Hand-over after the visit to a supplier of door-factory equipment.

They want a through-feed CNC line that cuts the lock and hinge seats of wooden doors, about 40 lines a year. Their customers now do this on separate machines and lose accuracy each time a door is clamped again. Lock pocket, faceplate recess, handle holes and hinge recesses must all come from one clamping.

- Doors: 1,800 to 2,600 mm long, 500 to 1,100 wide, 30 to 65 thick, up to 120 kg.
- Hardware: lock pockets at least 18 mm wide and up to 120 deep. Faceplates and hinges have corner radii of 8 mm or more. Seats within 0.3 mm, so nobody fits them by hand.
- Output: 40 doors an hour, two shifts.
- Neighbouring conveyors run at 860 mm. One person must also be able to slide a heavy door on or off from the side, at either end.
- Floor space: 11 m by 3.2 m, not counting the operator's console. Cabinet doors may open into the aisle. Total mass under 5 t.
- Supply: 380 V three-phase, 30 kW; air at 6 bar; extraction through 100 mm hoses.
- The halls are dusty and reach 35 °C in summer.
- The customer puts up the guard fence, with a locked gate. Our emergency stop must follow IEC 60204-1 and free that gate only once the cutters have stopped.

The end customer should pay about €90,000, so we need to build it for roughly €55,000.

Our shop is a steel fabricator with a small machining section. At 40 a year nobody will pay for casting patterns or dies. Long frames are awkward to set up for machining, so each should need only one such set-up.

**Design reasoning**

**What one door asks of the line**

Forty doors an hour leave 90 s each. From its waiting place to the stop a door travels 4.3 m, which at 28 m/min takes 9 s. In a pocket 172 long, 18 wide and 120 deep, a 16 mm cutter goes once round, 316 mm, in each of 15 steps of 8 mm. That is 4.7 m, or 28 s at an assumed 10 m/min. The rest must fit into about 50 s, so lock and hinge sides are cut at the same time.

A 6 kW spindle at 18,000 rpm gives 3.2 N m, or 400 N at the rim of a 16 mm cutter. That is the main cutting load.

**Two heads, one fixed edge**

Two robot arms could do the work. But 400 N within 0.3 mm asks for 1.3 kN/mm at the tool, and few arms that reach along a 2.6 m door are so stiff. One head with a turning station means a second clamping. I choose two Cartesian heads, one along each edge.

The lock edge stays put, so the heavier lock head runs on a beam welded to the base. The hinge head, near belt and near clamps share a beam that moves across the base. Its switches allow 502 to 1,128 mm between the jaws, and it is set 10 mm over the door's width. At a 500 mm door the two belt beams are still 30 mm apart.

**Six spindles instead of a tool changer**

Pocket and faceplate are cut horizontally, handle holes vertically. One spindle would need an angle head and several tool changes from those 50 s. The lock head therefore carries a 6 kW mortiser, a 3.5 kW faceplate spindle and two upright 3.5 kW spindles. The hinge head has two 2.2 kW spindles with cutters of opposite hand, so that either end of a recess can be cut without tearing the edge. Each sits on its own air slide, which costs less than another servo axis.

The mortise cutter stands 135 mm out of its collet, so a 120 mm pocket leaves 15 mm before the nut. Under 400 N at its tip a solid 16 mm carbide shank bends 0.17 mm, so the pocket is cut in steps. Its 40 mm cylinder holds it out with 1,257 mm² × 0.6 = 754 N; plunging must stay below that. Cutters of 13 and 14 mm leave radii of 6.5 and 7 mm, inside the required 8.

**Force on each axis**

- **Along the door:** a 1.5 kW servo, 10:1 reducer and 63.66 mm pinion give 0.92 × 48 / 0.0318 = 1.39 kN rated and 4.1 kN peak. At 50 m/min the motor turns at 2,500 rpm. A ball screw over 2.7 m of travel would whip at that speed, so I use a rack. The lock head, at about 520 kg, stops in 0.833² / (2 × 8) = 43 mm. Switches stand 50 mm before the absorbers, which take 220 J against its 180 J. Should a switch fail and the servo push on at its peak, 4.1 kN over the absorber's 25 mm adds 103 J. That makes 283 J, too much, so larger absorbers or a lower force limit in the drive must be settled before release.
- **In and out:** 2.4 N m on a 10 mm lead gives 1.36 kN, over three times the cutting load.
- **Lock head, vertical:** the slide weighs 1.25 kN. Two 63 mm cylinders at 2 bar carry 1.17 kN. The 1.5 kW servo gives 2.7 kN and has a brake.
- **Hinge head, vertical:** about 30 kg hangs on 1.36 kN, also with a brake.
- **Width:** one servo turns two screws 1,900 mm apart through shafts, which keeps the beam square without a second drive. Its 11.5 kN is far more than needed, but the motor frame is the same as on the long axes.

The moving beam is 300 × 150 × 6 tube. With a 250 kg head in the middle of its 1,680 mm span it sags 2,450 × 1,680³ / (48 × 210,000 × 21.3 million) = 0.05 mm.

**Carrying and squaring the door**

Driven rollers at 232 mm pitch feed two toothed belts. From the last infeed roller to the belt pulley is 806 mm. Half the shortest door is 900 mm, so it reaches the belts before it can tip. Infeed rollers are skewed 1° and lead the door to the fence.

If 1,200 N slides at a friction of 0.25, each belt pulls 150 N, or 12 N m at its pulley. The gearmotor gives 45 N m.

Two air pushers, 990 N each, press the door against the fixed far jaws. They stand at 620 and 1,020 mm, between far jaws at 300 and 1,180 that even an 1,800 mm door meets. Clamps then pull down with 990 N each. They open to 77 mm, which leaves 12 over the thickest door. Rows of holes let the middle ones be moved for other lock and hinge positions.

For loading from the side, two wheel strips per table rise 14 mm above the rollers. Their four cylinders lift at least 3.9 kN against 1.2.

**Frames without patterns**

Cast beds would need patterns and weigh more. Base and beams are S235 hollow section, sawn and welded, with laser-cut plates. Rail, rack and screw seats carry 0.5 mm extra. After straightening, the base is ground in one setting, since all its seats face up, then drilled. The moving beam has seats above and below, so it must stand on edge for this.

Columns and carriages are steel plate. The main plates that ride up and down are 20 mm aluminium, a third of steel's weight. Slide rails, except those of the two hinge spindles, sit against shoulders on dowelled bars, so a fitter needn't align them by eye. Covers are folded 2 mm sheet, table rails a stock slotted profile. Hands and leads pass over the laser-cut edges of trays and cabinet panels, so these are deburred before folding. Guides, screws, spindles, cylinders and gearmotors are bought.

**Leads, dust and heat**

Three cable chains serve the moving beam and the heads. The 10 mm power leads run in the outer layer, bent to 83 mm even in the tighter chains. Bellows cover the long rails. Two 100 mm stacks draw from either side of the mortise cutter and one spigot from the hinge cuts.

I estimate 1,273 W lost in the cabinet, 18 W of it in the standstill monitors. A 500 m³/h fan, taken at three quarters, carries 121 W/K and the walls about 43, so the inside rises 1,273 / 164 = 8 K. Fan and outlet filters are reached from outside.

**Building and servicing it**

The base is welded, ground, drilled, painted and levelled. Width drive and moving beam follow, then long rails and racks. Each head is built up from its carriage. Its long-axis drive goes in after the spindles, from above on the outer side. To take it out again on the hinge head, the cover and the junction box come off first. Belts, clamps and tables come next, then wiring, stop tests and trial doors. Cover doors open onto both heads, and a central pump oils the guides.

**Check against the brief**

- **One clamping:** met, as both edges and the handle holes are cut between the same jaws.
- **Door sizes and 120 kg:** met, with 502 to 1,128 mm between the jaws, 77 mm under them, five clamps on the shortest door, and 45 N m at each belt against 12. The longest and shortest doors may need clamps moved by hand.
- **Pocket depth and width, corner radii:** met, at 135 mm less running clearance, 16 mm, and 7 mm.
- **0.3 mm:** missed by estimate, and to be tested. The pushers may bend the far clamps and their beam so that the door's edge gives an estimated 0.4 to 0.7 mm at the lock. The beam's 10 mm wall limits this, and the lock axis must be zeroed on a clamped door. That corrects only doors that press on the jaws alike, so the lock head's thickness probe has a pin at its end, whose side finds the edge of every clamped door at each seat before cutting. How closely it repeats is to be tested. The hinge head needs an edge probe too, and until it has one the target is missed there. That probe must meet the edge before the idle cutters do, yet clear clamps and pushers while one of them cuts; where it can stand is still to be worked out. Probing takes time from the 50 s.
- **40 doors an hour, two shifts:** to be tested. The times of the other cuts and of probing must first be added up, and the life of guides, screws and spindles worked out.
- **860 mm and side loading:** height met, with rollers and belts at 860 mm. Wheel strips serve both ends; whether one person can push 120 kg over them is to be tested.
- **Floor space:** met, 9.8 by 2.8 m with the moving beam fully out.
- **Under 5 t:** met by estimate at 3.85 t. The heavy frames could bring it to about 4.35 t; to be weighed.
- **380 V, 30 kW:** voltage met, power to be tested. Nameplates add up to 30.6 kW. With one spindle cutting on each head the motors need about 18 kW plus idling, so the control lets only one spindle on each head cut at a time.
- **6 bar air:** not yet shown. Apart from the two cylinders at 2 bar, the forces above assume the full 6 bar at each cylinder; losses in the service unit and tubes are to be measured.
- **Extraction:** hose size met, chip capture to be tested, and missed at the upright spindles. The faceplate cutter has a nozzle on one side only, about 60 mm from its axis. The thickness probe's housing stands 4 mm before that nozzle's mouth and covers about 70% of it, so the probe must move aside; where to is still to be worked out. The upright spindles have no extraction, so their chips fall on the bed and need sweeping. Each needs a suction hood round its cutter, on a 100 mm hose; the hoods add to the 1.25 kN of the lock head's slide, and whether they clear the jaws when idle is still to be checked. The hoses' way up past the spindles has to be worked out too.
- **35 °C and dust:** about 43 °C inside the cabinet, to be tested. It must also be checked against the drives' data sheets, since many lose rating above 40 °C. Only the long rails have bellows, so the seals of all other guides need a trial in dust.
- **Emergency stop:** category 1. The mortiser should stop in about 3 s, to be tested. A timer alone would free the gate after 4 s even if an inverter failed to brake, and so open it on a turning cutter. Each of the six spindles therefore has a standstill monitor, which senses the voltage of a coasting motor. The gate is freed only when the 4 s are over and all six report standstill. Their thresholds are to be set and tested on the spindles. The cutters are open, so the line must not run without the fence.
- **One set-up for each long frame:** met for the base, whose ground seats all face up, if we find a machine that takes 4.6 by 2.7 m. For the moving beam to be tested: it needs a machine that reaches both faces, or a second set-up.
- **Price:** not costed; parts and hours must be added up against €55,000 before release. Welded frames, air slides and stock profile serve it.

I haven't yet drawn the hinge head's edge probe or the suction hoods into the model below, or moved the thickness probe clear of the nozzle. I won't release the line for building until all three are done, the absorbers settled and the costs added up.

design.py (build123d, millimetres) builds the pieces and their assembly, and ends with product, the parts list, where each made piece names the folder of its shop programs. Part 1 of 7:

FILE: design.py
"""Through-feed CNC line that cuts the lock and hinge seats of wooden doors.

X runs with the feed, Y across it toward the lock side, Z up. Frame members are drawn in the frame of their weldment,
everything that is used more than once about its own seat.
"""
import math
from collections import defaultdict
from contextlib import contextmanager
from copy import copy
from functools import cache

from build123d import *


X, Y, Z = Vector(1, 0, 0), Vector(0, 1, 0), Vector(0, 0, 1)
HOME, CUT, BOTH = Location(), Mode.SUBTRACT, (-1, 1)


def frame(at, up=Z, along=None):
    """A place whose z points up and whose x points along."""
    return Location(Plane(at, x_dir=along, z_dir=up))


def about(middle, size):
    return middle - size / 2, middle + size / 2


def row(count, pitch, middle=0):
    return [middle + pitch * (k - (count - 1) / 2) for k in range(count)]


def grid(xs, ys, zs):
    return [(x, y, z) for x in xs for y in ys for z in zs]


def along_x(*xs):
    return [Pos(x, 0, 0) for x in xs]


def way_of(place, way):
    """A direction of a place's own frame, as it lies in the line."""
    return (place * Pos(way)).position - place.position


def point_of(place, *point):
    return (place * Pos(*point)).position


def moved(places, *frames):
    return [f * p for f in frames for p in places]


# ---------------------------------------------------------------- Sizes

# Materials and finishes
STEEL, SHEET, SHAFT_STEEL, GALVANISED = "mild steel S235", "steel DC01", "steel C45", "galvanised steel DX51D"
ALUMINIUM, EXTRUSION, ACETAL = "aluminium 6061-T6", "aluminium 6063-T6", "acetal (POM)"
WHITE, BLACK, DARK, GREY = "#e2e2e6 paint", "#1c1d21 paint", "#55565a paint", "#77747a paint"
SILVER, BRIGHT, ZINC, BLACKENED = "#c9ccd6 anodised aluminium", "steel", "zinc steel", "blackened steel"
BLACK_PLASTIC = "#17181c plastic"

# Metric coarse screws: pitch, clearance hole (ISO 273), counterbore, head diameter
PITCH = {3: 0.5, 4: 0.7, 5: 0.8, 6: 1, 8: 1.25, 10: 1.5, 12: 1.75, 20: 2.5}
CLEAR = {3: 3.4, 4: 4.5, 5: 5.5, 6: 6.6, 8: 9, 10: 11, 12: 13.5}
COUNTERBORE = {4: 8, 5: 9.5, 6: 11, 8: 14, 10: 18}
CAP_HEAD = {3: 5.5, 4: 7, 5: 8.5, 6: 10, 8: 13, 10: 16, 12: 18}
BUTTON_HEAD = {4: (7.6, 2.2), 5: (9.5, 2.75), 6: (10.5, 3.3), 8: (14, 4.4)}
HEX_KEY = {3: 2.5, 4: 3, 5: 4, 6: 5, 8: 6, 10: 8, 12: 10}
SMALL_KEY = {4: 2.5, 5: 3, 6: 4, 8: 5}  # button and countersunk heads
CLINCH = {4: (5.4, 7.9, 2), 5: (6.4, 8.7, 2), 6: (8.7, 11, 4)}  # self-clinching nuts: hole, body, height
BUSH_HOLE, WIDE_BUSH_HOLE = 50, 70  # for cable grommets
DOWEL_D, DOWEL_LONG = 6, 20  # ISO 2338 m6, in holes reamed H7
DOWEL_DEEP, DOWEL_SLOT = DOWEL_LONG / 2 + 3, 9  # a blind hole's depth, and the length of the slot for a pair's second dowel
GRIND = 0.5  # left on the seats of rails, racks and screws, and ground off each straightened weldment in one setting

# The door's way
FEED_Z = 860  # conveying height
DATUM_Y = -20  # the door's lock edge
PLATE, LIGHT_WALL = 5, 3  # folded brackets, light hollow sections

# Guided air cylinders, bore 50, and worm gearmotors, size 50
AIR_BAR = 6
GUIDED_BORE, GUIDED_WIDE, GUIDED_THICK, GUIDED_RODS = 50, 148, 64, 55
GUIDED_DEAD, GUIDED_GAP, GUIDED_PLATE = 60, 4, 12  # body length less stroke, gap under the plate, plate
CLAMP_STROKE, LIFT_STROKE, PUSH_STROKE = 75, 20, 20
WORM_CENTRES, WORM_WIDE, WORM_HALF, WORM_FLANGE, WORM_BORE, WORM_SCREWS = 50, 92, 60, 80, 25, 30
WORM_MOTOR_D, WORM_MOTOR_END, WORM_RPM, WORM_NM = 126, 325, 1400, 2.5
KEY_WIDE, KEY_HIGH, KEY_SUNK, KEY_LONG = 8, 7, 4, 40  # DIN 6885 on a shaft of 25

# Profile rails: width, height, hole pitch, screw, counterbore depth; block width, length, height, hole square
RAILS = {25: (23, 22, 60, 6, 9), 30: (28, 26, 80, 8, 12)}
BLOCKS = {25: (48, 84, 40, 35), 30: (60, 98, 45, 40)}
X_RAIL, W_RAIL, LONG_RAIL, SHORT_RAIL, MORTISER_RAIL, TOOL_RAIL = 3560, 1160, 630, 450, 340, 280
RISER_YS, RISER_HIGH, RISER_SHOULDER = (-18, 12), 45, 3  # lifts a rail over its screw, and is its reference edge
SLIDE_GAP = RISER_HIGH + BLOCKS[25][2]

# Servos: flange, spigot, bolt circle, shaft, shaft length, flange thickness, rated and peak torque
SMALL_SERVO, LARGE_SERVO = (80, 70, 90, 19, 35, 8, 2.4, 7.2), (130, 110, 145, 22, 55, 12, 4.8, 14.3)
SERVO_LONG = {"Y": 107, "Z2": 140, "X": 170, "Z1": 210, "W": 190}

# Ball screw drives, along x from the motor's face, with the bracket's foot on z = 0
SCREW_Z, LEAD, SCREW_EFFICIENCY = 43, 10, 0.9
BRACKET_LONG, BRACKET_HALF, BRACKET_HIGH, WINDOW_FLOOR = 96, 55, 84, 18
BEARING_D, JOURNAL, PAIR_LONG, TAIL_BEARING = 47, 20, 28, 14  # 7204 pair and 6204
TIGHT_SEAT = BEARING_D - 0.02  # N7
BUFFER_LONG, BUFFER_Y, NUT_HOUSING, NUT_FLANGE, NUT_LONG, TAIL_LONG = 25, 42, 40, 10, 60, 18
SCREW_END, SCREW_END_D, COUPLING_XS = 38, 15, (12, 56)
NUT_START = BRACKET_LONG + BUFFER_LONG + NUT_HOUSING / 2  # the nut housing's middle, on the motor's buffer
SWITCH_SIZE, SWITCH_GAP = (36, 18, 10), 2  # flat limit switches, passed over by the nut housing or the striker
OVERRUN, X_OVERRUN = 12, 50  # from a switch to its buffer: at full speed a ball screw slide stops in 9, an X carriage in 48
NIP = 0.1  # the bearing pair stands proud of its seat, so that the cap clamps it

# Travel from the pose as drawn, from buffer to buffer
W_RANGE, X1_RANGE, X2_RANGE = (-160, 490), (-100, 2600), (-675, 2025)
Y1_RANGE, Z1_RANGE, Y2_RANGE, Z2_RANGE = (-120, 175), (-80, 170), (-20, 180), (-50, 100)

# Base, in the line's frame
BASE_HALF, BASE_YS, BASE_ZS, BASE_TUBE, BASE_WALL = 1880, (-1760, 385), (95, 345), 150, 8  # far side
BASE_INSIDE = BASE_YS[0] + BASE_TUBE, BASE_YS[1] - BASE_TUBE
MOTOR_X, MOTOR_GAP = 80, 160  # the width servo lies in a gap of the near side
FOOT_XS, FOOT_WIDE, FOOT_LONG, FOOT_CLEAR, FOOT_WALL = (-1780, MOTOR_X, 1780), 200, 270, 15, 10
W_RAIL_XS, W_RAIL_Y, W_BLOCK_YS, W_SEAT = (-1320, -200, 1480), -1010, (-1300, -1010), 335 + GRIND
STRIP_WIDE, STRIP_HIGH = 40, 16 - GRIND
W_SCREW_XS, W_SCREW_Z, W_SHAFT_Y, W_RATIO = about(MOTOR_X, 1900), 285, -1440, 5
MITRE_HALF, T_BOX_HALF, T_BOX_BACK, CROSS_SHAFT_D = 43, 65, 190, 19
DECK_XS, DECK_SHEET = (-BASE_HALF, -1400), 4

# Beams: each rail beam about its middle, with +y toward the door
SHOE_ZS, SHOE_YS, SHOE_WIDE = (380, 395), (-1470, -865), 160
SHOE_SEAT = SHOE_ZS[0] + GRIND
BEAM_LONG, BEAM_WIDE, BEAM_ZS, BEAM_END = 4360, 300, (395, 545), 10
NEAR_BEAM, FAR_BEAM = Pos(300, -1325, 0), Pos(50, 310, 0) * Rot(0, 0, 180)
BELT_BEAM_TOP, FAR_BELT_Y, NEAR_BELT_Y = 645, -160, -910
FAR_BELT_BEAM, NEAR_BELT_BEAM = ((-1820, 2400), (-360, -60)), ((-1720, 2280), about(NEAR_BELT_Y, 100))
TIE_XS, TIE_YS = row(4, 1280, 280), (NEAR_BEAM.position.Y + BEAM_WIDE / 2, NEAR_BELT_BEAM[1][0])
BEAM_WALL, TIE_WALL, LEAD_WAY = 6, 5, (84, 554)  # the limit switches' leads leave through the end plates
DATUM_WALL = 10  # of the far belt beam, whose clamp posts hold the datum against the pushers
X_SEAT, X_RAIL_YS, X_STOP_Y = BEAM_ZS[1] + STRIP_HIGH, (-50, 115), 32
CRADLE_XS, CRADLE_THICK = row(7, 540), 15  # under the far rail beam
RACK_LONG, RACK_YS, RACK_HIGH, PINION_D, PINION_Y, X_RATIO = 3000, (-138, -114), 24, 63.66, -170, 10  # module 2, 30 teeth
CARRIAGE_ZS = X_SEAT + BLOCKS[30][2], X_SEAT + BLOCKS[30][2] + 20
STRIKER_LONG, X_STOP_LONG, X_STOP_HIGH = 100, 50, 40
ABSORBER_D, ABSORBER_PITCH, ABSORBER_LONG, ABSORBER_STROKE = 25, 1.5, 120, 25  # takes the 180 J of the lock head at full speed
BELLOWS_HALF, BELLOWS_TOP, BELLOWS_SKIRTS, PLEAT, PLEAT_DEEP, BELLOWS_FRAME = 175, 606, (500, 552), 50, 9, 8

# Belts, each rail about the height of its pulleys, with the gearmotor at -y
PULLEY_D, PULLEY_TEETH, BELT_THICK, BELT_WIDE, PULLEY_XS = 157.3, 50, 5, 50, (-1850, 2410)  # T10
PULLEY_Z, BELT_RATIO = FEED_Z - BELT_THICK - PULLEY_D / 2, 25
TOOTH_HIGH = 2.5  # ISO 17396: on wear strips and idler the belt rides on the tips of its teeth
IDLER_D = PULLEY_D - 2 * TOOTH_HIGH
BELT_RAIL_XS, BELT_RAIL_HALF, BELT_RAIL_HIGH, WEAR_STRIP, WEAR_LONG = (-1740, 2290), 30, 120, 10, 500
WEAR_LIP = TOOTH_HIGH + 2  # keeps the belt on its track
BELT_RAIL_ZS = IDLER_D / 2 - WEAR_STRIP - BELT_RAIL_HIGH, IDLER_D / 2 - WEAR_STRIP
CHEEK_LONG, CHEEK_HALF, DRIVE_CHEEK, IDLER_CHEEK = 370, 74, 15, 10
POST_XS, POST_SHEET, BELT_SUPPORT_X = row(3, 1640, 350), 6, -230
CLAMP_XS = {"far": (-400, 300, 1180, 1600), "near": (-790, 220, 1810)}  # those at 300 and 1180 flank the lock, and that at 220 lies between the hinges
PUSHER_XS = (620, 1020)  # they square the door, and both push between the far jaws that the shortest door meets
CLAMP_PITCH, CLAMP_ROWS = 80, {"far": (260, 1300), "near": (100, 1140)}  # rows of holes, along which they are set for other doors
CLAMP_Z, CLAMP_POST, CLAMP_POST_Z, ANVIL_DROP = 780, 20, 555, 0.5
JAW_LONG, JAW_TOP, JAW_LIP, JAW_REACH, JAW_PAD, JAW_LEAD, JAW_LEAD_ANGLE = 140, 104, 18, 40, 4, 35, 20
STOP_X, STOP_NOSE, STOP_REACH, STOP_Z = 1840, 13, 88, 805  # the door's leading edge; the nose that it meets, and how far that stands before the cylinder
END_STOP = Pos(STOP_X + STOP_REACH, -262, STOP_Z) * Rot(0, 0, 180)
PHOTOCELLS = {"far": (-780, STOP_X - 20), "near": (1220, 1920)}

# Tool slides, along x from the spindle plate's front edge, on the carrier's face
TOOL_PLATE_LONG, TOOL_PLATE_ZS, TOOL_BLOCK_XS, LUG_WIDE = 200, (40, 56), (-55, -145), 32
# Spindles by kW: width, height, body length, overhang, ear screws, cowl length, collet nut, torque
SPINDLES = {2.2: (73, 80, 160, 0, 48, 45, 34, 1.2), 3.5: (82, 93, 190, 15, 62, 70, 42, 1.9), 6: (103, 120, 220, 20, 62, 80, 50, 3.2)}
SPINDLE_NOSE, COLLET_NUT, SHANKS, SHANK_LONG, SPINDLE_RPM = 25, 20, {2.2: 12, 3.5: 12, 6: 16}, 35, 18000
COLLETS, COLLET_XS = {2.2: (20, 25), 3.5: (25, 32), 6: (32, 40)}, (27, 39)  # DIN 6499: ER size and the nut's thread; the cone's ends
HEAD_PLATE, COLUMN_FOOT, RIB, COVER = 20, 15, 12, 2
SADDLE_ZS = CARRIAGE_ZS[1] + SLIDE_GAP, CARRIAGE_ZS[1] + SLIDE_GAP + HEAD_PLATE
COLUMN_Z = SADDLE_ZS[1] + COLUMN_FOOT

# Lock head, in the line's frame as drawn
LOCK_XS, LOCK_YS, LOCK_Y, LOCK_TAIL = (-1830, -900), (40, 590), 310, (-1330, 900)
LOCK_COVER_XS, LOCK_COVER_YS, LOCK_SHOULDER, LOCK_CROWN = (-1800, -1430), about(LOCK_Y, 420), 1190, -1625
LOCK_FACE, LOCK_TOP, LOCK_COLUMN_YS, LOCK_RIB_YS = -1510, 1450, about(LOCK_Y, 320), about(LOCK_Y, 240)
LOCK_Z_XS = LOCK_FACE + SLIDE_GAP, LOCK_FACE + SLIDE_GAP + HEAD_PLATE
LOCK_Z_YS, LOCK_Z_ZS, LOCK_SHELF_Z, LOCK_SHELF_END = about(LOCK_Y, 380), (850, 1275), 1016, -1080
FRONT_END, FRONT_TOP, FRONT_STEP = -770, 1440, (-1130, 960)
BALANCE_X, BALANCE_Y, BALANCE_Z, BALANCE_BORE, BALANCE_CAP, BALANCE_ARM = -1375, 60, 1130, 63, 15, 35
BALANCE_STROKE, BALANCE_DEAD, BALANCE_ROD, BALANCE_PITCH, FLOAT_LONG = 260, 49, 16, 1.25, 45  # ISO 21287, bore 63: rod end M12 x 1.25
BALANCE_LONG = BALANCE_STROKE + BALANCE_DEAD
MORTISER_X = -1282
HOOD_XS, HOOD_Y, HOOD_Z, LEAD_SLOT = (-1140, -790), -80, 1310, (MORTISER_X, 1190)
VALVE_BOX_XS, VALVE_BOX_YS, VALVE_BOX_ZS, VALVE_BOX_HOLES = (-1115, -945), (120, 230, 290), (1290, 1830), (1640, 1724)
STACK_XS, STACK_Y, STACK_D, STACK_TOP, STACK_FOOT = about(MORTISER_X, 132), 180, 100, 1850, 4
NOZZLE_WIDE, NOZZLE_HIGH, NOZZLE_YS = 80, 78, (LOCK_COVER_YS[0], STACK_Y + 48)  # one under each stack, open toward the cut
LOCK_TOOLS = {"mortiser": (6, frame((MORTISER_X, 280, LOCK_SHELF_Z), -Z, -Y)), "faceplate": (3.5, frame((-1115, 230, LOCK_SHELF_Z), -Z, -Y)),
              "handle hole": (3.5, frame((-1080, LOCK_COVER_YS[0], 1055), -Y, -Z)), "key hole": (3.5, frame((-860, LOCK_COVER_YS[0], 1055), -Y, -Z))}

# Hinge head, in the line's frame as drawn
HINGE_XS, HINGE_YS, HINGE_Y, HINGE_TOP, HINGE_BEVEL = (-450, -20), (-1710, -1080), -1385, 1245, (-1630, 1100)
HINGE_FACE, HINGE_BACK, HINGE_COLUMN_YS, HINGE_COLUMN_TOP = -375, -440, about(HINGE_Y, 220), 1225
HINGE_Z_XS = HINGE_FACE + SLIDE_GAP, HINGE_FACE + SLIDE_GAP + HEAD_PLATE
HINGE_SHELF_Z, HINGE_SHELF_YS, HINGE_SHELF_END = 978, (-1400, -1100), -26
DUST_BOX_END, DUST_BOX_YS, DUST_BOX_ZS, DUST_SPIGOT, DUST_SPIGOT_LONG = 500, (-1560, -1245), (720, 975), (435, 785), 50
DUST_PLUG = (420, 890)
DUCT_XS, DUCT_YS, DUCT_ZS = (-190, HINGE_XS[1] - 1), (-1398, HINGE_YS[1] - 3), (DUST_BOX_ZS[0], 768)  # from under the cutters to the dust box
HINGE_TOOLS = {name: (2.2, frame((x, -1195, HINGE_SHELF_Z), -Z, Y)) for name, x in (("hinge left", -210), ("hinge right", -88))}
HOSE_LOOP_Y, HOSE_LOOP_ZS = -1600, (1190, 1160)  # the tool cylinders' hoses arch under the roof, and so give for the Y and Z travel

# Doors: each about the middle of its hinged edge, with +y inward
DOOR_GAP, HINGE_LEAF, HINGE_AXIS = 1.5, 24, 6
LOCK_DOOR, LOCK_DOOR_SIZE = frame((LOCK_COVER_XS[0], 480, 960), Z, -Y), (345, 420, 310)  # width, height, hinges apart
HINGE_DOOR, HINGE_DOOR_SIZE = frame((HINGE_XS[0] - COVER, -1112, 895), Z, -Y), (545, 490, 340)

# Cable chains: the middle of the loop, bend radius, lower and upper run
CHAIN_WIDE, CHAIN_HIGH, CHAIN_BAND, CHAIN_WALL, CHAIN_PITCH, CHAIN_PAD, SHELF_SHEET = 100, 50, 8, 1.5, 85, 7.5, 4
TRAY_LONG, TRAY_HALF, TRAY_HIGH, TRAY_SHEET, TRAY_ARM_XS, TRAY_HOLE_X = 1900, 75, 80, 3, (300, 1600), 1750
NEAR_TRAY, FAR_TRAY = Pos(-1420, -1630, SHOE_ZS[1]), Pos(-2000, 845, 490)
NEAR_CHAIN = NEAR_TRAY * Pos(170, 0, TRAY_SHEET + 100), 75, 1700, 1050
FAR_CHAIN = FAR_TRAY * Pos(245, 0, TRAY_SHEET + 225), 200, 1625, 375
WIDTH_CHAIN = frame((1945, -1690, SHOE_ZS[0] - CHAIN_PAD - 100), Z, Y), 75, 365, 200
NEAR_ARM_XS, FAR_ARM_XS = ([tray.position.X + k * TRAY_LONG + x for k in (0, 1) for x in TRAY_ARM_XS] for tray in (NEAR_TRAY, FAR_TRAY))
LOCK_BOX, HINGE_BOX = (Pos(-1645, 840, CARRIAGE_ZS[1]), 300), (Pos(-115, -1644, CARRIAGE_ZS[1]) * Rot(0, 0, 180), 170)  # junction boxes and their lengths
BOX_WIDE, BOX_HIGH, BOX_WALL, BOARD_SIZE, BOARD_THICK, BOARD_Z = 110, 200, 3, (120, 70), 1.6, 13
TERMINAL_YS, TERMINAL_ZS, BOX_OPENING = (-52, -8), (120, 170), (22, 172)  # the terminals face the opening in the box's outer side
BOARD_PLACE, SWITCH_PLUGS, SUPPLY_PLUG, TRUNK_PLUG = Pos(0, 0, BOARD_Z) * Rot(0, 0, 180), [(x, -19) for x in row(4, 14, -27)], (-14, 20), (-2, 20)
OIL_PUMP, AIR_UNIT, AIR_MANIFOLD = (Pos(x, BASE_YS[1], 280) for x in (1200, 1500, 1740))
HEAD_MANIFOLDS = {"X1": Pos(-1400, 875, CARRIAGE_ZS[1]), "X2": Pos(-420, -1590, CARRIAGE_ZS[1]) * Rot(0, 0, -90)}
REGULATOR = Pos(LOCK_FACE - HEAD_PLATE, LOCK_Y, 880) * Rot(0, 0, 90)  # behind the lock cover's door

# Cabinet, about the middle of its back
CABINET, CABINET_HALF, CABINET_DEEP, CABINET_ZS = Pos(3610, 100, 0), 760, 440, (100, 2058)
CABINET_DOOR_X, CABINET_DOOR_Z, DOOR_PAD, SEAL_WIDE, SEAL_HIGH = 722, 1080, 8, 8, 8.5  # the doors lie on the front, and squeeze their seals to 6
DOORWAY_HALF, DOORWAY_HIGH, MULLION_WIDE = 711, 1780, 50
CABINET_DOOR_SIZE, PANEL_Y, PANEL_SHEET, BATTEN_XS = (720, 1800, 1400), 42, 4, about(0, 1360)
ROOF_SHEET, FLOOR_SHEET, CABINET_EXIT, EXIT_SIZE, MAINS_HOLE, LATCH_OFF = 4, 3, (-500, 220), (400, 300), (CABINET_HALF, 290, 1050), 35
SMALL_VENT, LARGE_VENT, VENT_RIM, VENT_FACE, LOUVRE_PITCH = 176, 291, 17, 6, 18  # the square cut-outs of stock filter fans of 210 and 325
SMALL_VENT_Y, SMALL_VENT_Z = 320, 1640  # an outlet high on the infeed end
LARGE_VENT_Y, FAN_Z, LARGE_VENT_Z, FAN_DEEP = 260, 420, 1830, 120  # the fan blows in low on the outfeed end, and a second outlet lies high on it, by the resistors
# What stands on its panel: width, height, depth, the row's height, and each one's place along it
DEVICES = {
    "Circuit breakers": (300, 90, 75, 1800, [-480]), "Mains filter": (85, 200, 90, 1800, [-250]),
    "Contactor": (55, 90, 115, 1800, [-130, -60]), "Safety relay": (45, 100, 115, 1800, [20]), "Power supply": (85, 125, 130, 1800, [120]),
    "Motion controller": (340, 120, 90, 1800, [400]), "Large servo drive": (90, 170, 185, 1400, row(4, 110, -430)), "Small servo drive": (55, 170, 175, 1400, row(3, 75, -70)),
    "Conveyor inverter": (80, 160, 135, 1400, row(3, 100, 190)), "Braking resistor": (60, 260, 30, 1400, row(3, 80, 500)),
    "Standstill monitor": (45, 100, 115, 950, row(6, 200, 100)),  # each beside its spindle's inverter
    "Spindle inverter": (140, 250, 170, 950, row(6, 200)), "Terminal strip": (1300, 60, 50, 520, [0]),
}

# Console, about the middle of its base, facing -y
CONSOLE, CONSOLE_HALF = Pos(2721, -3148, 0) * Rot(0, 0, -63), 265
CONSOLE_BASE_HALF, CONSOLE_BASE_ZS, CONSOLE_SHEET, CASTOR_HIGH, CASTOR_WHEEL = 300, (100, 170), 3, 105, 75
CASTOR_XS, CASTOR_YS, CASTOR_PLATE, HEAD_SEAT = about(0, 450), about(0, 560), 25, 6
CONSOLE_POST, CONSOLE_YS, CONSOLE_ZS, SHELF_Y = (about(0, 120), (200, 280)), (150, 330), (1030, 1680), -120
SCREEN_SIZE, SCREEN_Z, BUTTON_Z, BUTTON_PITCH, SELECTOR_Z, SELECTOR_PITCH, BUTTON_D = (315, 220), 1425, 1235, 105, 1090, 85, 22

# Roller tables, each about its middle, with the far rail's outside on y = 0
TABLE_X, TABLE_LONG, TABLE_WIDE = 3700, 2280, 1440
FENCE_LEAD = 3  # the infeed fence stands before the jaws, the outfeed fence behind them: no door meets an edge
TABLE_RAIL_WIDE, TABLE_RAIL_HIGH, TABLE_RAIL_TOP = 40, 160, 750
TABLE_RAIL_Z, TABLE_UNDER = TABLE_RAIL_TOP - TABLE_RAIL_HIGH / 2, TABLE_RAIL_TOP - TABLE_RAIL_HIGH
SLOT_PITCH, SLOT_MOUTH, SLOT_LIP, SLOT_WIDE, SLOT_DEEP = 40, 8.2, 4, 16.4, 12.5  # slot 8 of the 40 series
NUT_BAR = 14, 6
ROLLER_D, ROLLER_WALL, ROLLER_XS = 60, 2, row(10, 232)
ROLLER_Z, AXLE_D, AXLE_LONG, ROLLER_BEARING = FEED_Z - ROLLER_D / 2, 12.5, TABLE_WIDE - 2 * PLATE, (12, 32, 10)  # 6201
AXLE_JOURNAL, JOURNAL_LONG, SEAT_DEEP = 12.01, 15, (10, 11)  # ground to k6; the plug's seat has room for the roller to grow
ROLLER_END, DRIVE_HEAD, HEAD_SPIGOT, PLUG_RIM, PLUG_SPIGOT = 10, 115, 55, 5, 25  # from the table's side; lengths outside and inside the tube
INFEED_SKEW = 1  # the infeed rollers lead the door to the fence, 17 in each metre
BRACKET_WIDE = 50
LEG_XS, LEG_WIDE, LEG_DEEP, LEG_SHEET, LEG_CLEAR = (-860, 690), 180, 70, 4, 10
LEG_SCREW_XS, LEG_BOLT_XS, LEG_BOLT_ZS, FOOT_PLATE, NUT_PLATE = about(0, LEG_WIDE + 50), (-45, 45), (55, 180), 6, 12
BRACE_WIDE, BRACE_ZS, BEARING_PAD = 60, (355, 475), 12
PILLOW_HIGH = 36.5  # UCP205
LINE_Y, LINE_Z, LINE_XS = -105, BRACE_ZS[1] + BEARING_PAD + PILLOW_HIGH, (-1160, 1080)
ROUND_BELT, GROOVE_R, SPOOL_R = 5, 26, 28  # radii of the belt's middle
SPOOL_ENDS, SPOOL_D, SPOOL_BORE, SPOOL_SCREW = (-12, 24), 62, 25.1, 15
STRIP_XS, STRIP_LONG, STRIP_Y, STRIP_GAPS = (-420, 508), 1220, -700, (-400, 240)
STRIP_WHEEL, STRIP_PITCH, CARRIER_HIGH, LIFT_Z, LIFT_XS = 36, 40, 40, 770, about(0, 700)
FENCE_XS, FENCE_ZS, FENCE_POST_XS, FENCE_POST_WIDE = (-1100, 1200), (868, 910), (-990, -650, 650, 990), 60
TABLE_RATIO = 7.5

TABLE_SIDES = (HOME, Pos(0, -TABLE_WIDE, 0) * Rot(0, 0, 180))
BEARER_XS = [x - GUIDED_THICK / 2 - PLATE for x in STRIP_XS]
AXLE_PLACE = frame((0, -PLATE, 0), -Y, X)
TABLE_MOTOR = frame((BEARER_XS[1], LINE_Y, LINE_Z), X, -Z)

# Cables and air tubes
CABLE_BLACK, CABLE_GREY, AIR_TUBE = "#16171b rubber", "#4a4c52 rubber", "#23252b plastic"
CORE_RED, CORE_BLUE, CORE_D, EARTH_CORE, OIL_TUBE = "#b8302a rubber", "#2a4fa8 rubber", 2.5, "#7fa32c rubber", "#d8d2b8 plastic"
AIR_MAIN_D, POWER_D, SIGNAL_D, ENCODER_D, SENSOR_D, AIR_D, CONDUIT_D = 16, 10, 8, 6, 3.5, 6, 36
MAINS_D, EARTH_D, OIL_D, HOSES_D = 26, 5, 4, 12
BUNDLE = [Vector(1, 1, 1), Vector(-1, -1, 1), Vector(1, -1, -1), Vector(-1, 1, -1)]  # four leads side by side, whichever way they run
CHAIN_LAYER, LEAD_GAP = 8, 1.5  # in a chain the power leads lie in the outer layer, bent to 8 diameters or more, and the rest in the inner one
LOOM_SPOTS = [(0, 0)] + [(r * math.cos(a), r * math.sin(a)) for r, start in ((10.5, 0), (18.5, 30)) for a in (math.radians(start + 60 * k) for k in range(6))]


def servo_pair(*axes):
    return {f"{axis} {lead}": d for axis in axes for lead, d in (("power", POWER_D), ("encoder", ENCODER_D))}


# The leads from the cabinet to each head's junction box, and those from there to its loads: each has a sealed entry of its own
SUPPLY_LEADS = {head: [POWER_D] * (3 + len(tools)) + [SIGNAL_D] + [ENCODER_D] * 3 for head, tools in (("Lock", LOCK_TOOLS), ("Hinge", HINGE_TOOLS))}
LOAD_LEADS = {"Lock": {**servo_pair("Y1", "Z1"), **dict.fromkeys(("handle hole", "key hole", "valves", "mortiser", "faceplate"), POWER_D), "probe": SENSOR_D, **servo_pair("X1"), "earth": EARTH_D},
              "Hinge": {**servo_pair("X2"), **dict.fromkeys(HINGE_TOOLS, POWER_D), "earth": EARTH_D, "valves": ENCODER_D, **servo_pair("Z2", "Y2")}}
LOAD_ENTRIES = {head: {name: (x, y) for name, x in zip(LOAD_LEADS[head], row(len(LOAD_LEADS[head]), pitch))} for head, pitch, y in (("Lock", 20, -30), ("Hinge", 13, -40))}
ENTRY_PLAY = 0.5  # which the entry's membrane closes
LOCK_INLETS = [(y, z) for z in row(4, 13, 70) for y in row(3, 13, -30)]  # in the box's end
HINGE_INLETS = [(x, -20) for x in reversed(row(len(SUPPLY_LEADS["Hinge"]), 12.5, 12))]  # in its lid


# ---------------------------------------------------------------- Features

def block(xs, ys, zs, mode=Mode.ADD):
    """A box between two values on each axis."""
    with Locations((min(xs), min(ys), min(zs))):
        Box(*(max(span) - min(span) for span in (xs, ys, zs)), align=Align.MIN, mode=mode)


def rod(d, length, *starts, way=Z, mode=Mode.ADD):
    """Cylinders that run along way from each start."""
    with Locations(*(frame(start, way) for start in starts or [(0, 0, 0)])):
        Cylinder(d / 2, length, align=(Align.CENTER, Align.CENTER, Align.MIN), mode=mode)


def bore(d, length, *starts, way=Z):
    rod(d, length, *starts, way=way, mode=CUT)


def outline(corners):
    """A face through corners (u, v), rounded where a third number gives a radius."""
    corners = [corner for k, corner in enumerate(corners) if corner[:2] != corners[k - 1][:2]]
    ends, edges = [], []
    for k, corner in enumerate(corners):
        here, radius = Vector(*corner[:2]), sum(corner[2:])
        back, on = ((Vector(*corners[(k + s) % len(corners)][:2]) - here).normalized() for s in BOTH)
        half = math.radians(back.get_angle(on)) / 2
        reach = radius / math.tan(half)
        ends.append((here + back * reach, here + on * reach))
        if radius:
            edges.append(Edge.make_three_point_arc(ends[k][0], here + (back + on).normalized() * (radius / math.sin(half) - radius), ends[k][1]))
    edges += [Edge.make_line(start, end) for (_, start), (end, _) in zip(ends, ends[1:] + ends[:1]) if (end - start).length > 1e-6]
    with BuildSketch(mode=Mode.PRIVATE) as sketch:
        make_face(edges)
    return sketch.sketch


def oblong(us, vs, radius=0):
    return [(us[0], vs[0], radius), (us[1], vs[0], radius), (us[1], vs[1], radius), (us[0], vs[1], radius)]


def prism(axis, span, corners, mode=Mode.ADD):
    """An outline extruded over a span of an axis; its corners are (y, z) for X, (x, z) for Y and (x, y) for Z."""
    plane, way = {"X": (Plane.YZ, X), "Y": (Plane.XZ, Y), "Z": (Plane.XY, Z)}[axis]
    extrude(Pos(way * min(span)) * (plane * outline(corners)), amount=max(span) - min(span), dir=way, mode=mode)


def slab(axis, span, us, vs, radius=0, mode=Mode.ADD):
    prism(axis, span, oblong(us, vs, radius), mode)


def slot(axis, span, us, vs):
    """Cuts a slot with round ends."""
    slab(axis, span, us, vs, min(us[1] - us[0], vs[1] - vs[0]) / 2, CUT)


def box_section(axis, span, us, vs, wall):
    """A length of cold-formed hollow section, EN 10219."""
    slab(axis, span, us, vs, 2 * wall)
    slab(axis, span, (us[0] + wall, us[1] - wall), (vs[0] + wall, vs[1] - wall), wall, CUT)


def folded(axis, span, path, thickness):
    """Sheet folded along a path, with the metal on the path's left and inner radii of one thickness."""
    points = [Vector(*p) for p in path]
    ways = [(b - a).normalized() for a, b in zip(points, points[1:])]
    near, far = [], []
    for point, come, go in zip(points, ways[:1] + ways, ways + ways[-1:]):
        other = point + Z.cross(come + go) * (thickness / (1 + come.dot(go)))
        turn = round(come.cross(go).Z, 6)
        radii = (0, 0) if not turn else (2 * thickness, thickness) if turn > 0 else (thickness, 2 * thickness)
        near.append((point.X, point.Y, radii[0]))
        far.append((other.X, other.Y, radii[1]))
    prism(axis, span, near + far[::-1])


def turned(corners, axis="Z", mode=Mode.ADD):
    """A profile of (radius, place along the axis) revolved about that axis."""
    if axis == "Z":
        revolve(Plane.XZ * outline(corners), Axis.Z, mode=mode)
    else:
        revolve(outline([(c[1], c[0], *c[2:]) for c in corners]), Axis.X, mode=mode)


def hexagon(flats, span):
    prism("Z", span, [(flats / math.sqrt(3) * math.cos(k * math.pi / 3), flats / math.sqrt(3) * math.sin(k * math.pi / 3)) for k in range(6)])


class Screws:
    """A set of like screws: where their heads bear, and how much they clamp before the thread begins. All are set with medium thread lock."""

    def __init__(self, d, length, grip, points, up=Z, sunk=0, kind="Cap"):
        self.d, self.length, self.grip, self.sunk, self.kind = d, length, grip, sunk, kind
        self.seats = [frame(point, up) for point in points]

    def at(self, *frames):
        other = copy(self)
        other.seats = moved(self.seats, *frames)
        return other

    def holes(self, d, start, end):
        with Locations(*moved([Pos(0, 0, -(start + end) / 2)], *self.seats)):
            Cylinder(d / 2, end - start, mode=CUT)


def through(*sets):
    """Clearance holes, with their counterbores or countersinks."""
    for screws in sets:
        screws.holes(CLEAR[screws.d], 0, screws.grip)
        if screws.kind == "Countersunk":
            foot, mouth = CLEAR[screws.d] / 2, 1.12 * screws.d + screws.sunk
            with Locations(*moved([Pos(0, 0, screws.sunk)], *screws.seats)):
                Cone(foot, mouth, mouth - foot, align=(Align.CENTER, Align.CENTER, Align.MAX), mode=CUT)
        elif screws.sunk:
            screws.holes(COUNTERBORE[screws.d], -screws.sunk, 0)


def tapped(*sets, wall=None):
    """Tapped holes through a wall, or blind: tapped 2 pitches past the tip and drilled 3 further."""
    for screws in sets:
        pitch = PITCH[screws.d]
        screws.holes(screws.d, screws.grip, screws.grip + wall if wall else screws.length + 2 * pitch)
        if not wall:
            screws.holes(round(screws.d - pitch + 0.01, 1), screws.length, screws.length + 5 * pitch)


def for_nuts(*sets, wall):
    """Clearance holes in a wall that has nuts behind it."""
    for screws in sets:
        screws.holes(CLEAR[screws.d], screws.grip, screws.grip + wall)


def for_clinch_nuts(*sets, wall):
    for screws in sets:
        screws.holes(CLINCH[screws.d][0], screws.grip, screws.grip + wall)


def sockets(*sets):
    """The tapped holes of a bought part."""
    for screws in sets:
        screws.holes(screws.d, screws.grip, screws.length + 2)


def dowel_holes(places, low, high):
    """Reamed holes along each place's z; the dowel's middle is the place's origin."""
    with Locations(*moved([Pos(0, 0, (low + high) / 2)], *places)):
        Cylinder(DOWEL_D / 2, high - low, mode=CUT)


def thread(d, start, end, male=False, pitch=None):
    return {"male": male, "d": d, "pitch": pitch or PITCH[d], "from": list(start), "to": list(end)}


def threads(*sets, wall=None):
    return [thread(s.d, *((seat * Pos(0, 0, -depth)).position for depth in (s.grip, s.grip + wall if wall else s.length + 2))) for s in sets for seat in s.seats]


# ---------------------------------------------------------------- Parts list

PIECES, MAKERS = {}, {}


def piece(name, **entry):
    def enter(maker):
        PIECES[name], MAKERS[name] = entry, maker
        return cache(maker)
    return enter


def made(name, material, finish, **more):
    return piece(name, folder=name.lower().replace(" ", "_").replace("-", "_"), material=material, finish=finish, **more)


def bought(name, sold_as, finish=None, kg=None, material=None, **more):
    given = {"finish": finish, "grams": kg and round(kg * 1000), "material": material}
    return piece(name, bought=sold_as, **{key: value for key, value in given.items() if value}, **more)


# ---------------------------------------------------------------- Screw patterns

def guided_holes(stroke, y):
    """The four holes of a guided cylinder, whose plate's top is the origin and whose back is at -y."""
    top = -GUIDED_PLATE - GUIDED_GAP
    return grid((-35, 35), [y], (top - 15, top - GUIDED_DEAD - stroke + 15))


def worm_screws(length, grip, sunk=0):
    """Into the gear case's side, which lies on z = 0, PCD 85."""
    return Screws(8, length, grip, grid(about(0, 2 * WORM_SCREWS), about(0, 2 * WORM_SCREWS), [-grip]), -Z, sunk)


CLAMP_CYLINDER_SCREWS = Screws(8, 70, GUIDED_THICK - 9, guided_holes(CLAMP_STROKE, GUIDED_THICK / 2 - 9), Y, 9)
LIFT_CYLINDER_SCREWS = Screws(8, 16, PLATE, guided_holes(LIFT_STROKE, -GUIDED_THICK / 2 - PLATE), -Y)
JAW_SCREWS = Screws(8, 25, 15, grid((-35, 35), [21], [15]))
STOP_HIGH = FEED_Z - 5 - STOP_Z
STOP_SCREWS = Screws(8, 25, 15, [seat.position for seat in JAW_SCREWS.seats], sunk=STOP_HIGH - 15)
PUSHER = frame((0, 28, 27), Y, -X)  # its cylinder's plate, in the frame of a clamp in the same holes
PUSHER_PLATE, PUSHER_SEAT, PUSHER_PEG_D, PUSHER_PEG_Y, PUSHER_REACH = 15, 15, 24, 69, 56
PUSHER_CYLINDER_SCREWS = Screws(8, 70, GUIDED_THICK - 9, grid((-35, 35), [GUIDED_THICK / 2 - 9], (-26, -50)), Y, 9)
PUSHER_PLATE_SCREWS, PUSHER_PEG_SCREW = (Screws(8, length, PUSHER_PLATE - 1, grid(xs, [y], [PUSHER_PLATE - 1]), sunk=1, kind="Countersunk")
                                         for length, xs, y in ((25, (-35, 35), 0), (30, [0], PUSHER_PEG_Y)))
CARRIER_SCREWS = Screws(8, 50, 39, grid((-35, 35), [0], [39]), sunk=1, kind="Countersunk")
WORM_TERMINAL = frame((WORM_CENTRES + 38, -162, WORM_WIDE / 2 + 80), X)
TABLE_WORM_SCREWS, BELT_WORM_SCREWS = worm_screws(16, 5), worm_screws(16, 6, sunk=9)


def rail_screws(size, long, length, riser=0):
    _, high, pitch, d, sunk = RAILS[size]
    return Screws(d, length, high - sunk + riser, grid(row((long - 30) // pitch + 1, pitch), [0], [high - sunk]), sunk=sunk)


def block_screws(size, length, plate, sunk=0):
    """Through a plate that lies on a block."""
    _, _, high, square = BLOCKS[size]
    return Screws(RAILS[size][3], length, plate - sunk, grid(about(0, square), about(0, square), [high + plate - sunk]), sunk=sunk)


def flange_screws(servo):
    """Through a servo's flange, whose face is z = 0 and whose body is at -z."""
    side = round(servo[2] / math.sqrt(2), 1)
    d, length = (6, 20) if servo is SMALL_SERVO else (8, 25)
    return Screws(d, length, servo[5], grid(about(0, side), about(0, side), [-servo[5]]), -Z)


X_RAIL_SCREWS, W_RAIL_SCREWS, TOOL_RAIL_SCREWS = rail_screws(30, X_RAIL, 25), rail_screws(30, W_RAIL, 25), rail_screws(25, TOOL_RAIL, 25)
SLIDE_RAIL_SCREWS = {long: rail_screws(25, long, 70, RISER_HIGH) for long in (LONG_RAIL, SHORT_RAIL, MORTISER_RAIL, TOOL_RAIL)}
RISER_DOWELS = {long: [Pos(s * (screws.seats[-1].position.X - 30), 0, -RISER_HIGH) for s in BOTH] for long, screws in SLIDE_RAIL_SCREWS.items()}
SLIDE_BLOCK_SCREWS, CARRIAGE_BLOCK_SCREWS = block_screws(25, 20, 20, 7), block_screws(30, 30, 20)
SMALL_SERVO_SCREWS, LARGE_SERVO_SCREWS = flange_screws(SMALL_SERVO), flange_screws(LARGE_SERVO)
MOTOR_FACE = frame((0, 0, SCREW_Z), X, Y)
BRACKET_SCREWS = Screws(8, 90, 75, grid((30, 56), about(0, 90), [75]), sunk=BRACKET_HIGH - 75)
BEARING_CAP_SCREWS = Screws(5, 16, 6, grid([BRACKET_LONG + 6], about(0, 48), about(SCREW_Z, 48)), X)
TAIL_SCREWS = Screws(8, 40, 25, grid([TAIL_LONG / 2], about(0, 2 * BUFFER_Y + 42), [25]))
NUT_SCREWS = Screws(6, 20, NUT_FLANGE, grid([NUT_HOUSING / 2 + NUT_FLANGE], about(0, 36), about(SCREW_Z, 36)), X)
WIDTH_NUT_SCREWS = Screws(8, 25, NUT_FLANGE, grid([NUT_HOUSING / 2 + NUT_FLANGE], about(0, 46), about(SCREW_Z, 46)), X)
HOUSING_SCREWS = Screws(8, 25, 11, grid(about(0, 20), about(0, 72), [SLIDE_GAP + 11]), sunk=9)
BUFFER_STUD = Screws(6, 10, 0, [(0, 0, 0)])
SWITCH_SCREWS, SWITCH_LEAD = Screws(4, 12, 5, grid(about(0, 24), [0], [5]), sunk=SWITCH_SIZE[2] - 5), frame((0, -SWITCH_SIZE[1] / 2, 5), -Y)
ADAPTER_SPIGOT, ADAPTER_SPIGOT_HIGH = SMALL_SERVO[1] - 0.04, 3
ADAPTER_SCREWS = Screws(6, 20, 9, [(*tuple(seat.position)[:2], -9) for seat in SMALL_SERVO_SCREWS.seats], -Z, HEAD_PLATE - 13)


def tail_face(limits):
    return NUT_START + limits[1] - limits[0] + NUT_HOUSING / 2 + BUFFER_LONG


def switch_places(at, limits):
    """The limit switches of a drive at that place: the one near its motor, and the far one."""
    return [at * Pos(x, -BUFFER_Y, 0) for x in (BRACKET_LONG + BUFFER_LONG + OVERRUN, tail_face(limits) - BUFFER_LONG - OVERRUN)]


def limit_switches(name, body, places, ends=("near", "far")):
    fit("Limit switch", body, *places, way=way_of(places[0], Z), travel=15)
    screw_in(body, SWITCH_SCREWS.at(*places))
    PORTS.update({f"{name} {end} switch": spot * SWITCH_LEAD for end, spot in zip(ends, places)})


def nut_place(at, limits, axis):
    """The nut housing in the pose as drawn, for a drive at that place on a joint along that axis."""
    return at * Pos(NUT_START + (-limits[0] if way_of(at, X).dot(axis) > 0 else limits[1]), 0, 0)


class Slide:
    """A Y or Z slide. at: its motor's face on the plate that carries it; middle, blocks: places along it from there."""

    def __init__(self, name, at, axis, limits, rail, middle, gauge, blocks):
        self.name, self.at, self.axis, self.limits, self.rail = name, at, axis, limits, rail
        self.rails = [at * Pos(middle, y, RISER_HIGH) for y in about(0, gauge)]
        self.offsets = [x - middle for x in blocks]
        self.rail_screws = SLIDE_RAIL_SCREWS[rail].at(*self.rails)
        self.dowels, self.switches = moved(RISER_DOWELS[rail], *self.rails), switch_places(at, limits)
        self.base_screws = self.rail_screws, BRACKET_SCREWS.at(at), TAIL_SCREWS.at(at * Pos(tail_face(limits), 0, 0)), SWITCH_SCREWS.at(*self.switches)
        self.plate_screws = SLIDE_BLOCK_SCREWS.at(*moved([Pos(x, 0, 0) for x in self.offsets], *self.rails)), HOUSING_SCREWS.at(nut_place(at, limits, axis))

    def build(self, fixed, plate, speed, kind, face=0):
        """Fits rails, screw and servo to that plate. face: the adapter between the bracket and a large servo."""
        name, at, head = self.name, self.at, "Lock" if self.rail == LONG_RAIL else "Hinge"
        motor = LARGE_SERVO if face else SMALL_SERVO
        dowel(fixed, plate, self.dowels)
        limit_switches(f"{name} screw", fixed, self.switches)
        for rail, turn in zip(self.rails, (0, 180)):
            fit(f"{head} rail riser", fixed, rail * Rot(0, 0, turn), way=way_of(rail, Z), travel=60)
            guide(f"{head} slide rail", 25, fixed, name, rail, self.offsets, SLIDE_RAIL_SCREWS[self.rail])
        stops, hub = screw_drive(f"{name} screw", name, fixed, name, at, self.limits, self.axis, f"Coupling {motor[3]} to {SCREW_END_D}")
        if face:
            fit("Servo adapter", fixed, at * MOTOR_FACE, way=way_of(at, -X), travel=30)
            screw_in(fixed, ADAPTER_SCREWS.at(at * MOTOR_FACE))
        unit = servo(kind, fixed, f"{name} screw", at * MOTOR_FACE * Pos(0, 0, -face) * Rot(0, 0, 180), flange_screws(motor))
        join("clamp", hub, unit[1:])
        slide(name, fixed, point_of(nut_place(at, self.limits, self.axis), 0, 0, SCREW_Z), self.axis, self.limits, *stops)
        drive(name, unit, screw_force(motor[6]), screw_force(motor[7]), speed, brake=kind != "Y")


BASE_FEET = [Pos(x, y, 0) * Rot(0, 0, turn) for y, turn in zip(BASE_YS, (0, 180)) for x in FOOT_XS]
W_RAILS = [frame((x, W_RAIL_Y, W_SEAT), Z, Y) for x in W_RAIL_XS]
W_DRIVES = [frame((x, W_SHAFT_Y + MITRE_HALF, W_SCREW_Z - SCREW_Z), Z, Y) for x in W_SCREW_XS]
SHOE_SCREWS = block_screws(30, 25, SHOE_ZS[1] - SHOE_SEAT).at(*(frame((0, y, W_SEAT), Z, Y) for y in W_BLOCK_YS))
W_NUT_TOP = SHOE_SEAT - W_SCREW_Z + SCREW_Z
W_HOUSING_SCREWS = Screws(8, 30, SHOE_SCREWS.grip, grid(about(0, 20), about(0, 72), [W_NUT_TOP + SHOE_SCREWS.grip]))
MITRE_SCREWS = Screws(8, 100, 2 * MITRE_HALF, grid(about(0, 62), about(0, 62), [MITRE_HALF]))
T_BOX_SCREWS = Screws(8, 25, 15, grid(about(0, 112), about(0, 160), [15 - T_BOX_HALF]))
T_BOX, T_BOX_MOTOR = Pos(MOTOR_X, W_SHAFT_Y, W_SCREW_Z), frame((0, -T_BOX_BACK, 0), Y, X)
DECK_SCREWS = Screws(5, 10, 3, grid(TIE_XS, (-1110, -1000), [BEAM_ZS[1] + 3]), kind="Button")
RACK_SCREWS = Screws(6, 30, RACK_HIGH - 7, grid(row(24, 125), [sum(RACK_YS) / 2 + 3], [X_SEAT + RACK_HIGH - 7]), sunk=7)
X_ABSORBER = frame((0, 0, BEAM_ZS[1] + X_STOP_HIGH / 2), -X)
BEAM_END_SCREWS = Screws(5, 16, BEAM_END, grid([BEAM_END], about(0, 2 * BELLOWS_HALF - 18), [575]), X, kind="Button")
BELLOWS_SCREWS = Screws(5, 16, BELLOWS_FRAME, grid([BELLOWS_FRAME], about(0, 200), [CARRIAGE_ZS[0] + 11]), X, kind="Button")
REDUCER_FLANGE, REDUCER_SPIGOT, REDUCER_LONG, X_MOTOR_PLATE = 12, 80, 130, 12
REDUCER = Pos(0, PINION_Y, CARRIAGE_ZS[1] + X_MOTOR_PLATE)
REDUCER_SCREWS = Screws(6, 16, 5, grid(about(0, 92), about(0, 92), [-5]), -Z, X_MOTOR_PLATE - 5)

REDUCER_MOTOR = frame((0, 0, REDUCER_LONG), -Z, -Y)
X_PLATE_SCREWS = Screws(8, 25, X_MOTOR_PLATE, grid(about(0, 60), about(PINION_Y, 152), [REDUCER.position.Z]))


def cheek_screws(thick, xs):
    """Through a cheek whose inner face is y = 0, into the belt rail."""
    return Screws(8, thick + 10, thick, grid(xs, [thick], about(0, 60)), Y)


DRIVE_CHEEK_SCREWS, IDLER_CHEEK_SCREWS = cheek_screws(DRIVE_CHEEK, (200, 330)), cheek_screws(IDLER_CHEEK, (-330, -230))
WEAR_PLACES = along_x(*row(8, WEAR_LONG + 4, sum(BELT_RAIL_XS) / 2))  # each is held at its middle, and has gaps to grow into
WEAR_SCREWS = Screws(5, 16, WEAR_STRIP - 1, grid(about(0, 80), [0], [IDLER_D / 2 - 1]), sunk=1, kind="Countersunk")
SUPPORT_ZS = BELT_BEAM_TOP - PULLEY_Z, -PULLEY_D / 2 - BELT_THICK - 0.5
SUPPORT_SCREWS = Screws(6, 40, 33, grid(about(BELT_SUPPORT_X, 40), [0], [SUPPORT_ZS[0] + 33]), sunk=SUPPORT_ZS[1] - SUPPORT_ZS[0] - 33)
GUARD_SHEET = 3
GUARD_SCREWS = Screws(5, 12, GUARD_SHEET, grid((120, 300), [DRIVE_CHEEK + GUARD_SHEET], [CHEEK_HALF - 18]), Y, kind="Button")
POST_FOOT_SCREWS = Screws(6, 12, POST_SHEET, grid(about(0, 26), [11], [BELT_BEAM_TOP - PULLEY_Z + POST_SHEET]))
CLAMP_POST_SCREWS = Screws(6, 30, CLAMP_POST, grid(about(0, CLAMP_PITCH), [-GUIDED_THICK / 2], (-205, -170)), Y)
POST_RAIL_SCREWS = Screws(8, 16, POST_SHEET, grid([0], [BELT_RAIL_HALF + POST_SHEET], about(5, 50)), Y)
TAKE_UP_SCREW = Screws(10, 40, 25, [(0, 25, 0)], Y)
JACK_SCREW = Screws(8, 70, 28, [(-85, IDLER_CHEEK + 8, 0)], -X)
PHOTOCELL_SCREWS = Screws(4, 25, 18, grid([0], [18], about(0, 24)), Y)
BELT_SIDES = (HOME, Rot(180, 0, 0))  # a cheek serves both sides of its rail, turned over
DRIVE_CHEEKS = [Pos(PULLEY_XS[0], 0, 0) * side * Pos(0, BELT_RAIL_HALF, 0) for side in BELT_SIDES]
IDLER_CHEEKS = [Pos(PULLEY_XS[1], 0, 0) * side * Pos(0, BELT_RAIL_HALF, 0) for side in BELT_SIDES]
BELT_POSTS = [Pos(x, 0, 0) * Rot(0, 0, turn) for x in POST_XS for turn in (0, 180)]
BELT_MOTOR = frame((0, DRIVE_CHEEK, 0), Y, -X)
BELT_RAILS = {"far": Pos(0, FAR_BELT_Y, PULLEY_Z), "near": Pos(0, NEAR_BELT_Y, PULLEY_Z)}
CELL_PLACES = {side: [Pos(x, 0, 40) * Rot(0, 0, 180 * (side == "near")) * Pos(0, BELT_RAIL_HALF, 0) for x in xs] for side, xs in PHOTOCELLS.items()}
VALVE_ISLAND = Pos(-800, -BELT_RAIL_HALF, 12) * Rot(0, 0, 180)
ISLAND_SCREWS, ISLAND_PORT = Screws(5, 16, 8, grid(about(0, 260), [8], [0]), Y), frame((0, 26, 0), Y, X)
ISLAND_BACK_SCREWS = Screws(5, 10, 2, [(s * 125, -2, s * 35) for s in BOTH], -Y, kind="Button")  # where it sits on sheet


def clamp_places(side, xs):
    off = CLAMP_POST + GUIDED_THICK / 2
    if side == "far":
        return [Pos(x, FAR_BELT_BEAM[1][1] + off, CLAMP_Z) for x in xs]
    return [Pos(x, NEAR_BELT_BEAM[1][0] - off, CLAMP_Z) * Rot(0, 0, 180) for x in xs]


def clamp_holes(side):
    """A belt beam's holes for the posts: a row in the middle, and those of the clamps outside it."""
    first, last = CLAMP_ROWS[side]
    xs = [*range(first + CLAMP_PITCH // 2, last, 2 * CLAMP_PITCH), *(x for x in CLAMP_XS[side] if not first < x < last)]
    return CLAMP_POST_SCREWS.at(*clamp_places(side, xs))


def striker_screws(sunk):
    return Screws(8, 25 if sunk else 35, 20 - sunk, grid(about(0, 60), [X_STOP_Y], [CARRIAGE_ZS[1] - sunk]), sunk=sunk)


class Carriage:
    """An X axis. xs: the carriage's edges; blocks, motor, rail: places along x in the line's frame; stud: its earth; sunk: its counterbores."""

    def __init__(self, name, beam, xs, limits, blocks, motor, rail, stud, sunk=0):
        self.name, self.beam, self.xs, self.limits, self.stud = name, beam, xs, limits, stud
        self.way = round(way_of(beam, X).X)
        spot = self.spot
        self.rails = [spot(rail) * Pos(0, y, X_SEAT) for y in X_RAIL_YS]
        self.offsets = [self.way * (x - rail) for x in blocks]
        self.motor, self.striker, self.rack = spot(motor), spot(sum(xs) / 2), spot(motor + sum(limits) / 2)
        reach = STRIKER_LONG / 2 + ABSORBER_STROKE
        self.switches = [spot(sum(xs) / 2 + end + way * (STRIKER_LONG / 2 - X_OVERRUN)) * Pos(0, X_STOP_Y, BEAM_ZS[1]) * Rot(0, 0, 180) for end, way in zip(limits, BOTH)]
        self.stops = [spot(sum(xs) / 2 + end + way * reach) * Pos(0, X_STOP_Y, 0) * Rot(0, 0, 90 - 90 * way * self.way) for end, way in zip(limits, BOTH)]
        self.bellows = [(abs(beam.position.X + way * BEAM_LONG / 2 - x), way * self.way) for x, way in zip(xs, BOTH)]
        self.bellows_screws = BELLOWS_SCREWS.at(*(spot(x) * Rot(0, 0, 90 - 90 * way) for x, (_, way) in zip(xs, self.bellows)))
        self.plate_screws = block_screws(30, 20 if sunk else 30, 20, sunk).at(*moved(along_x(*self.offsets), *self.rails)), striker_screws(sunk).at(self.striker)

    def spot(self, x):
        return Pos(x - self.beam.position.X, 0, 0) * self.beam

    def drill(self):
        """The holes that every carriage has."""
        through(*self.plate_screws)
        bore(90, 20, point_of(self.motor, 0, PINION_Y, CARRIAGE_ZS[0]))
        tapped(X_PLATE_SCREWS.at(self.motor), wall=20)
        tapped(self.bellows_screws)

    def build(self, fixed, head):
        name = self.name
        for rail in self.rails:
            guide("X rail", 30, fixed, name, rail, self.offsets, X_RAIL_SCREWS)
        self.teeth = fit("Rack", fixed, self.rack)
        screw_in(fixed, RACK_SCREWS.at(self.rack))
        limit_switches(name, fixed, self.switches, ("infeed", "outfeed"))
        buffers = []
        for stop in self.stops:
            buffers += fit("Shock absorber", fixed, stop * X_ABSORBER, way=way_of(stop, X), travel=X_STOP_LONG + ABSORBER_STROKE + 5)
            fit("Absorber nut", fixed, stop * X_ABSORBER * frame((0, 0, -X_STOP_LONG), -Z), way=way_of(stop, X), travel=ABSORBER_LONG)
        with aside(f"{head} carriage"):
            self.plate = fit(f"{head} carriage", name, HOME)
            earth(name, name, self.plate, Pos(*self.stud, CARRIAGE_ZS[1]))
            striker = fit("Striker", name, self.striker, way=-Z, travel=30)
            screw_in(name, self.plate_screws[1])
        screw_in(name, self.plate_screws[0])
        slide(name, fixed, point_of(self.striker, 0, X_STOP_Y, X_SEAT), X, self.limits, *([buffer, *striker] for buffer in buffers))

    def power(self):
        """Servo, reducer and pinion go in last, from the outer side."""
        name, reducer = self.name, self.motor * REDUCER
        with aside(f"{name} drive", [Z * 82, way_of(self.beam, -Y) * 60, Z * 700]):
            sleeve, output = place("X reducer input", f"{name} rotor", reducer * REDUCER_MOTOR), place("X reducer output", f"{name} pinion", reducer)
            step(place("X reducer", name, reducer) + sleeve + output)
            fit("X motor plate", name, self.motor, way=-Z, travel=100)
            screw_in(name, REDUCER_SCREWS.at(reducer))
            pinion = fit("Pinion", f"{name} pinion", reducer, way=-Z, travel=50)
            unit = servo("X", name, f"{name} rotor", reducer * REDUCER_MOTOR, LARGE_SERVO_SCREWS)
        screw_in(name, X_PLATE_SCREWS.at(self.motor))
        join("clamp", pinion + sleeve, output + unit[1:])
        hinge(f"{name} pinion", name, reducer.position, Z)
        hinge(f"{name} rotor", name, reducer.position, Z)
        couple(f"{name} pinion", name, pinion + self.teeth, ratio=round(360 / math.pi / PINION_D, 3) * self.way, unit=True)
        couple(f"{name} rotor", f"{name} pinion", sleeve + output, ratio=X_RATIO, unit=True)
        drive(name, unit, *(0.92 * torque * X_RATIO * 2000 / PINION_D for torque in LARGE_SERVO[6:]), 50000 / 60)

    def cover(self, fixed, head):
        """The two bellows, glued to frames that are screwed to the carriage and to the beam's end plates."""
        for x, end, (long, way) in zip(self.xs, ("infeed", "outfeed"), self.bellows):
            at, shift = self.spot(x), (way - 1) / 2 * BELLOWS_FRAME
            with aside(f"{head} {end} bellows", Z, 200):
                folds = fit(f"{head} {end} bellows", fixed, at)
                frames = fit("Bellows carriage frame", self.name, at * Pos(shift, 0, 0), way=way_of(at, X) * -way, travel=20)
                frames += fit("Bellows end frame", fixed, at * Pos(way * (long - BELLOWS_FRAME) + shift, 0, 0), way=way_of(at, X) * way, travel=20)
            join("glue", folds, frames)
            SLINGS.append(folds + [fixed, self.name])  # it folds up between its frames
            screw_in(fixed, BEAM_END_SCREWS.at(at * Rot(0, 0, 90 - 90 * way) * Pos(long, 0, 0)))
        screw_in(self.name, self.bellows_screws)


LOCK_CARRIAGE = Carriage("X1", FAR_BEAM, LOCK_XS, X1_RANGE, (-1710, -1010), -965, -110, (-1400, 820))
HINGE_CARRIAGE = Carriage("X2", NEAR_BEAM, HINGE_XS, X2_RANGE, (-350, -105), -100, 460, (-420, -1660), sunk=9)
Y1 = Slide("Y1", frame((-1600, 660, CARRIAGE_ZS[1]), Z, -Y), Y, Y1_RANGE, LONG_RAIL, 300, 300, (205, 435))
Z1 = Slide("Z1", frame((LOCK_FACE, LOCK_Y, LOCK_TOP + 2), X, -Z), Z, Z1_RANGE, LONG_RAIL, 367, 260, (272, 552))
Y2 = Slide("Y2", frame((-320, -1593, CARRIAGE_ZS[1]), Z, Y), Y, Y2_RANGE, SHORT_RAIL, 278, 180, (133, 283))
Z2 = Slide("Z2", frame((HINGE_FACE, HINGE_Y, 1101), X, -Z), Z, Z2_RANGE, SHORT_RAIL, 106, 180, (36, 231))

TOOL_BLOCK_SCREWS = block_screws(25, 16, 16, 7).at(*(Pos(x, 0, 0) for x in TOOL_BLOCK_XS))
EAR_SCREWS = {kw: Screws(6, 25, 12, grid((-30, -150), about(0, 2 * size[4]), [TOOL_PLATE_ZS[1] + 12])) for kw, size in SPINDLES.items()}
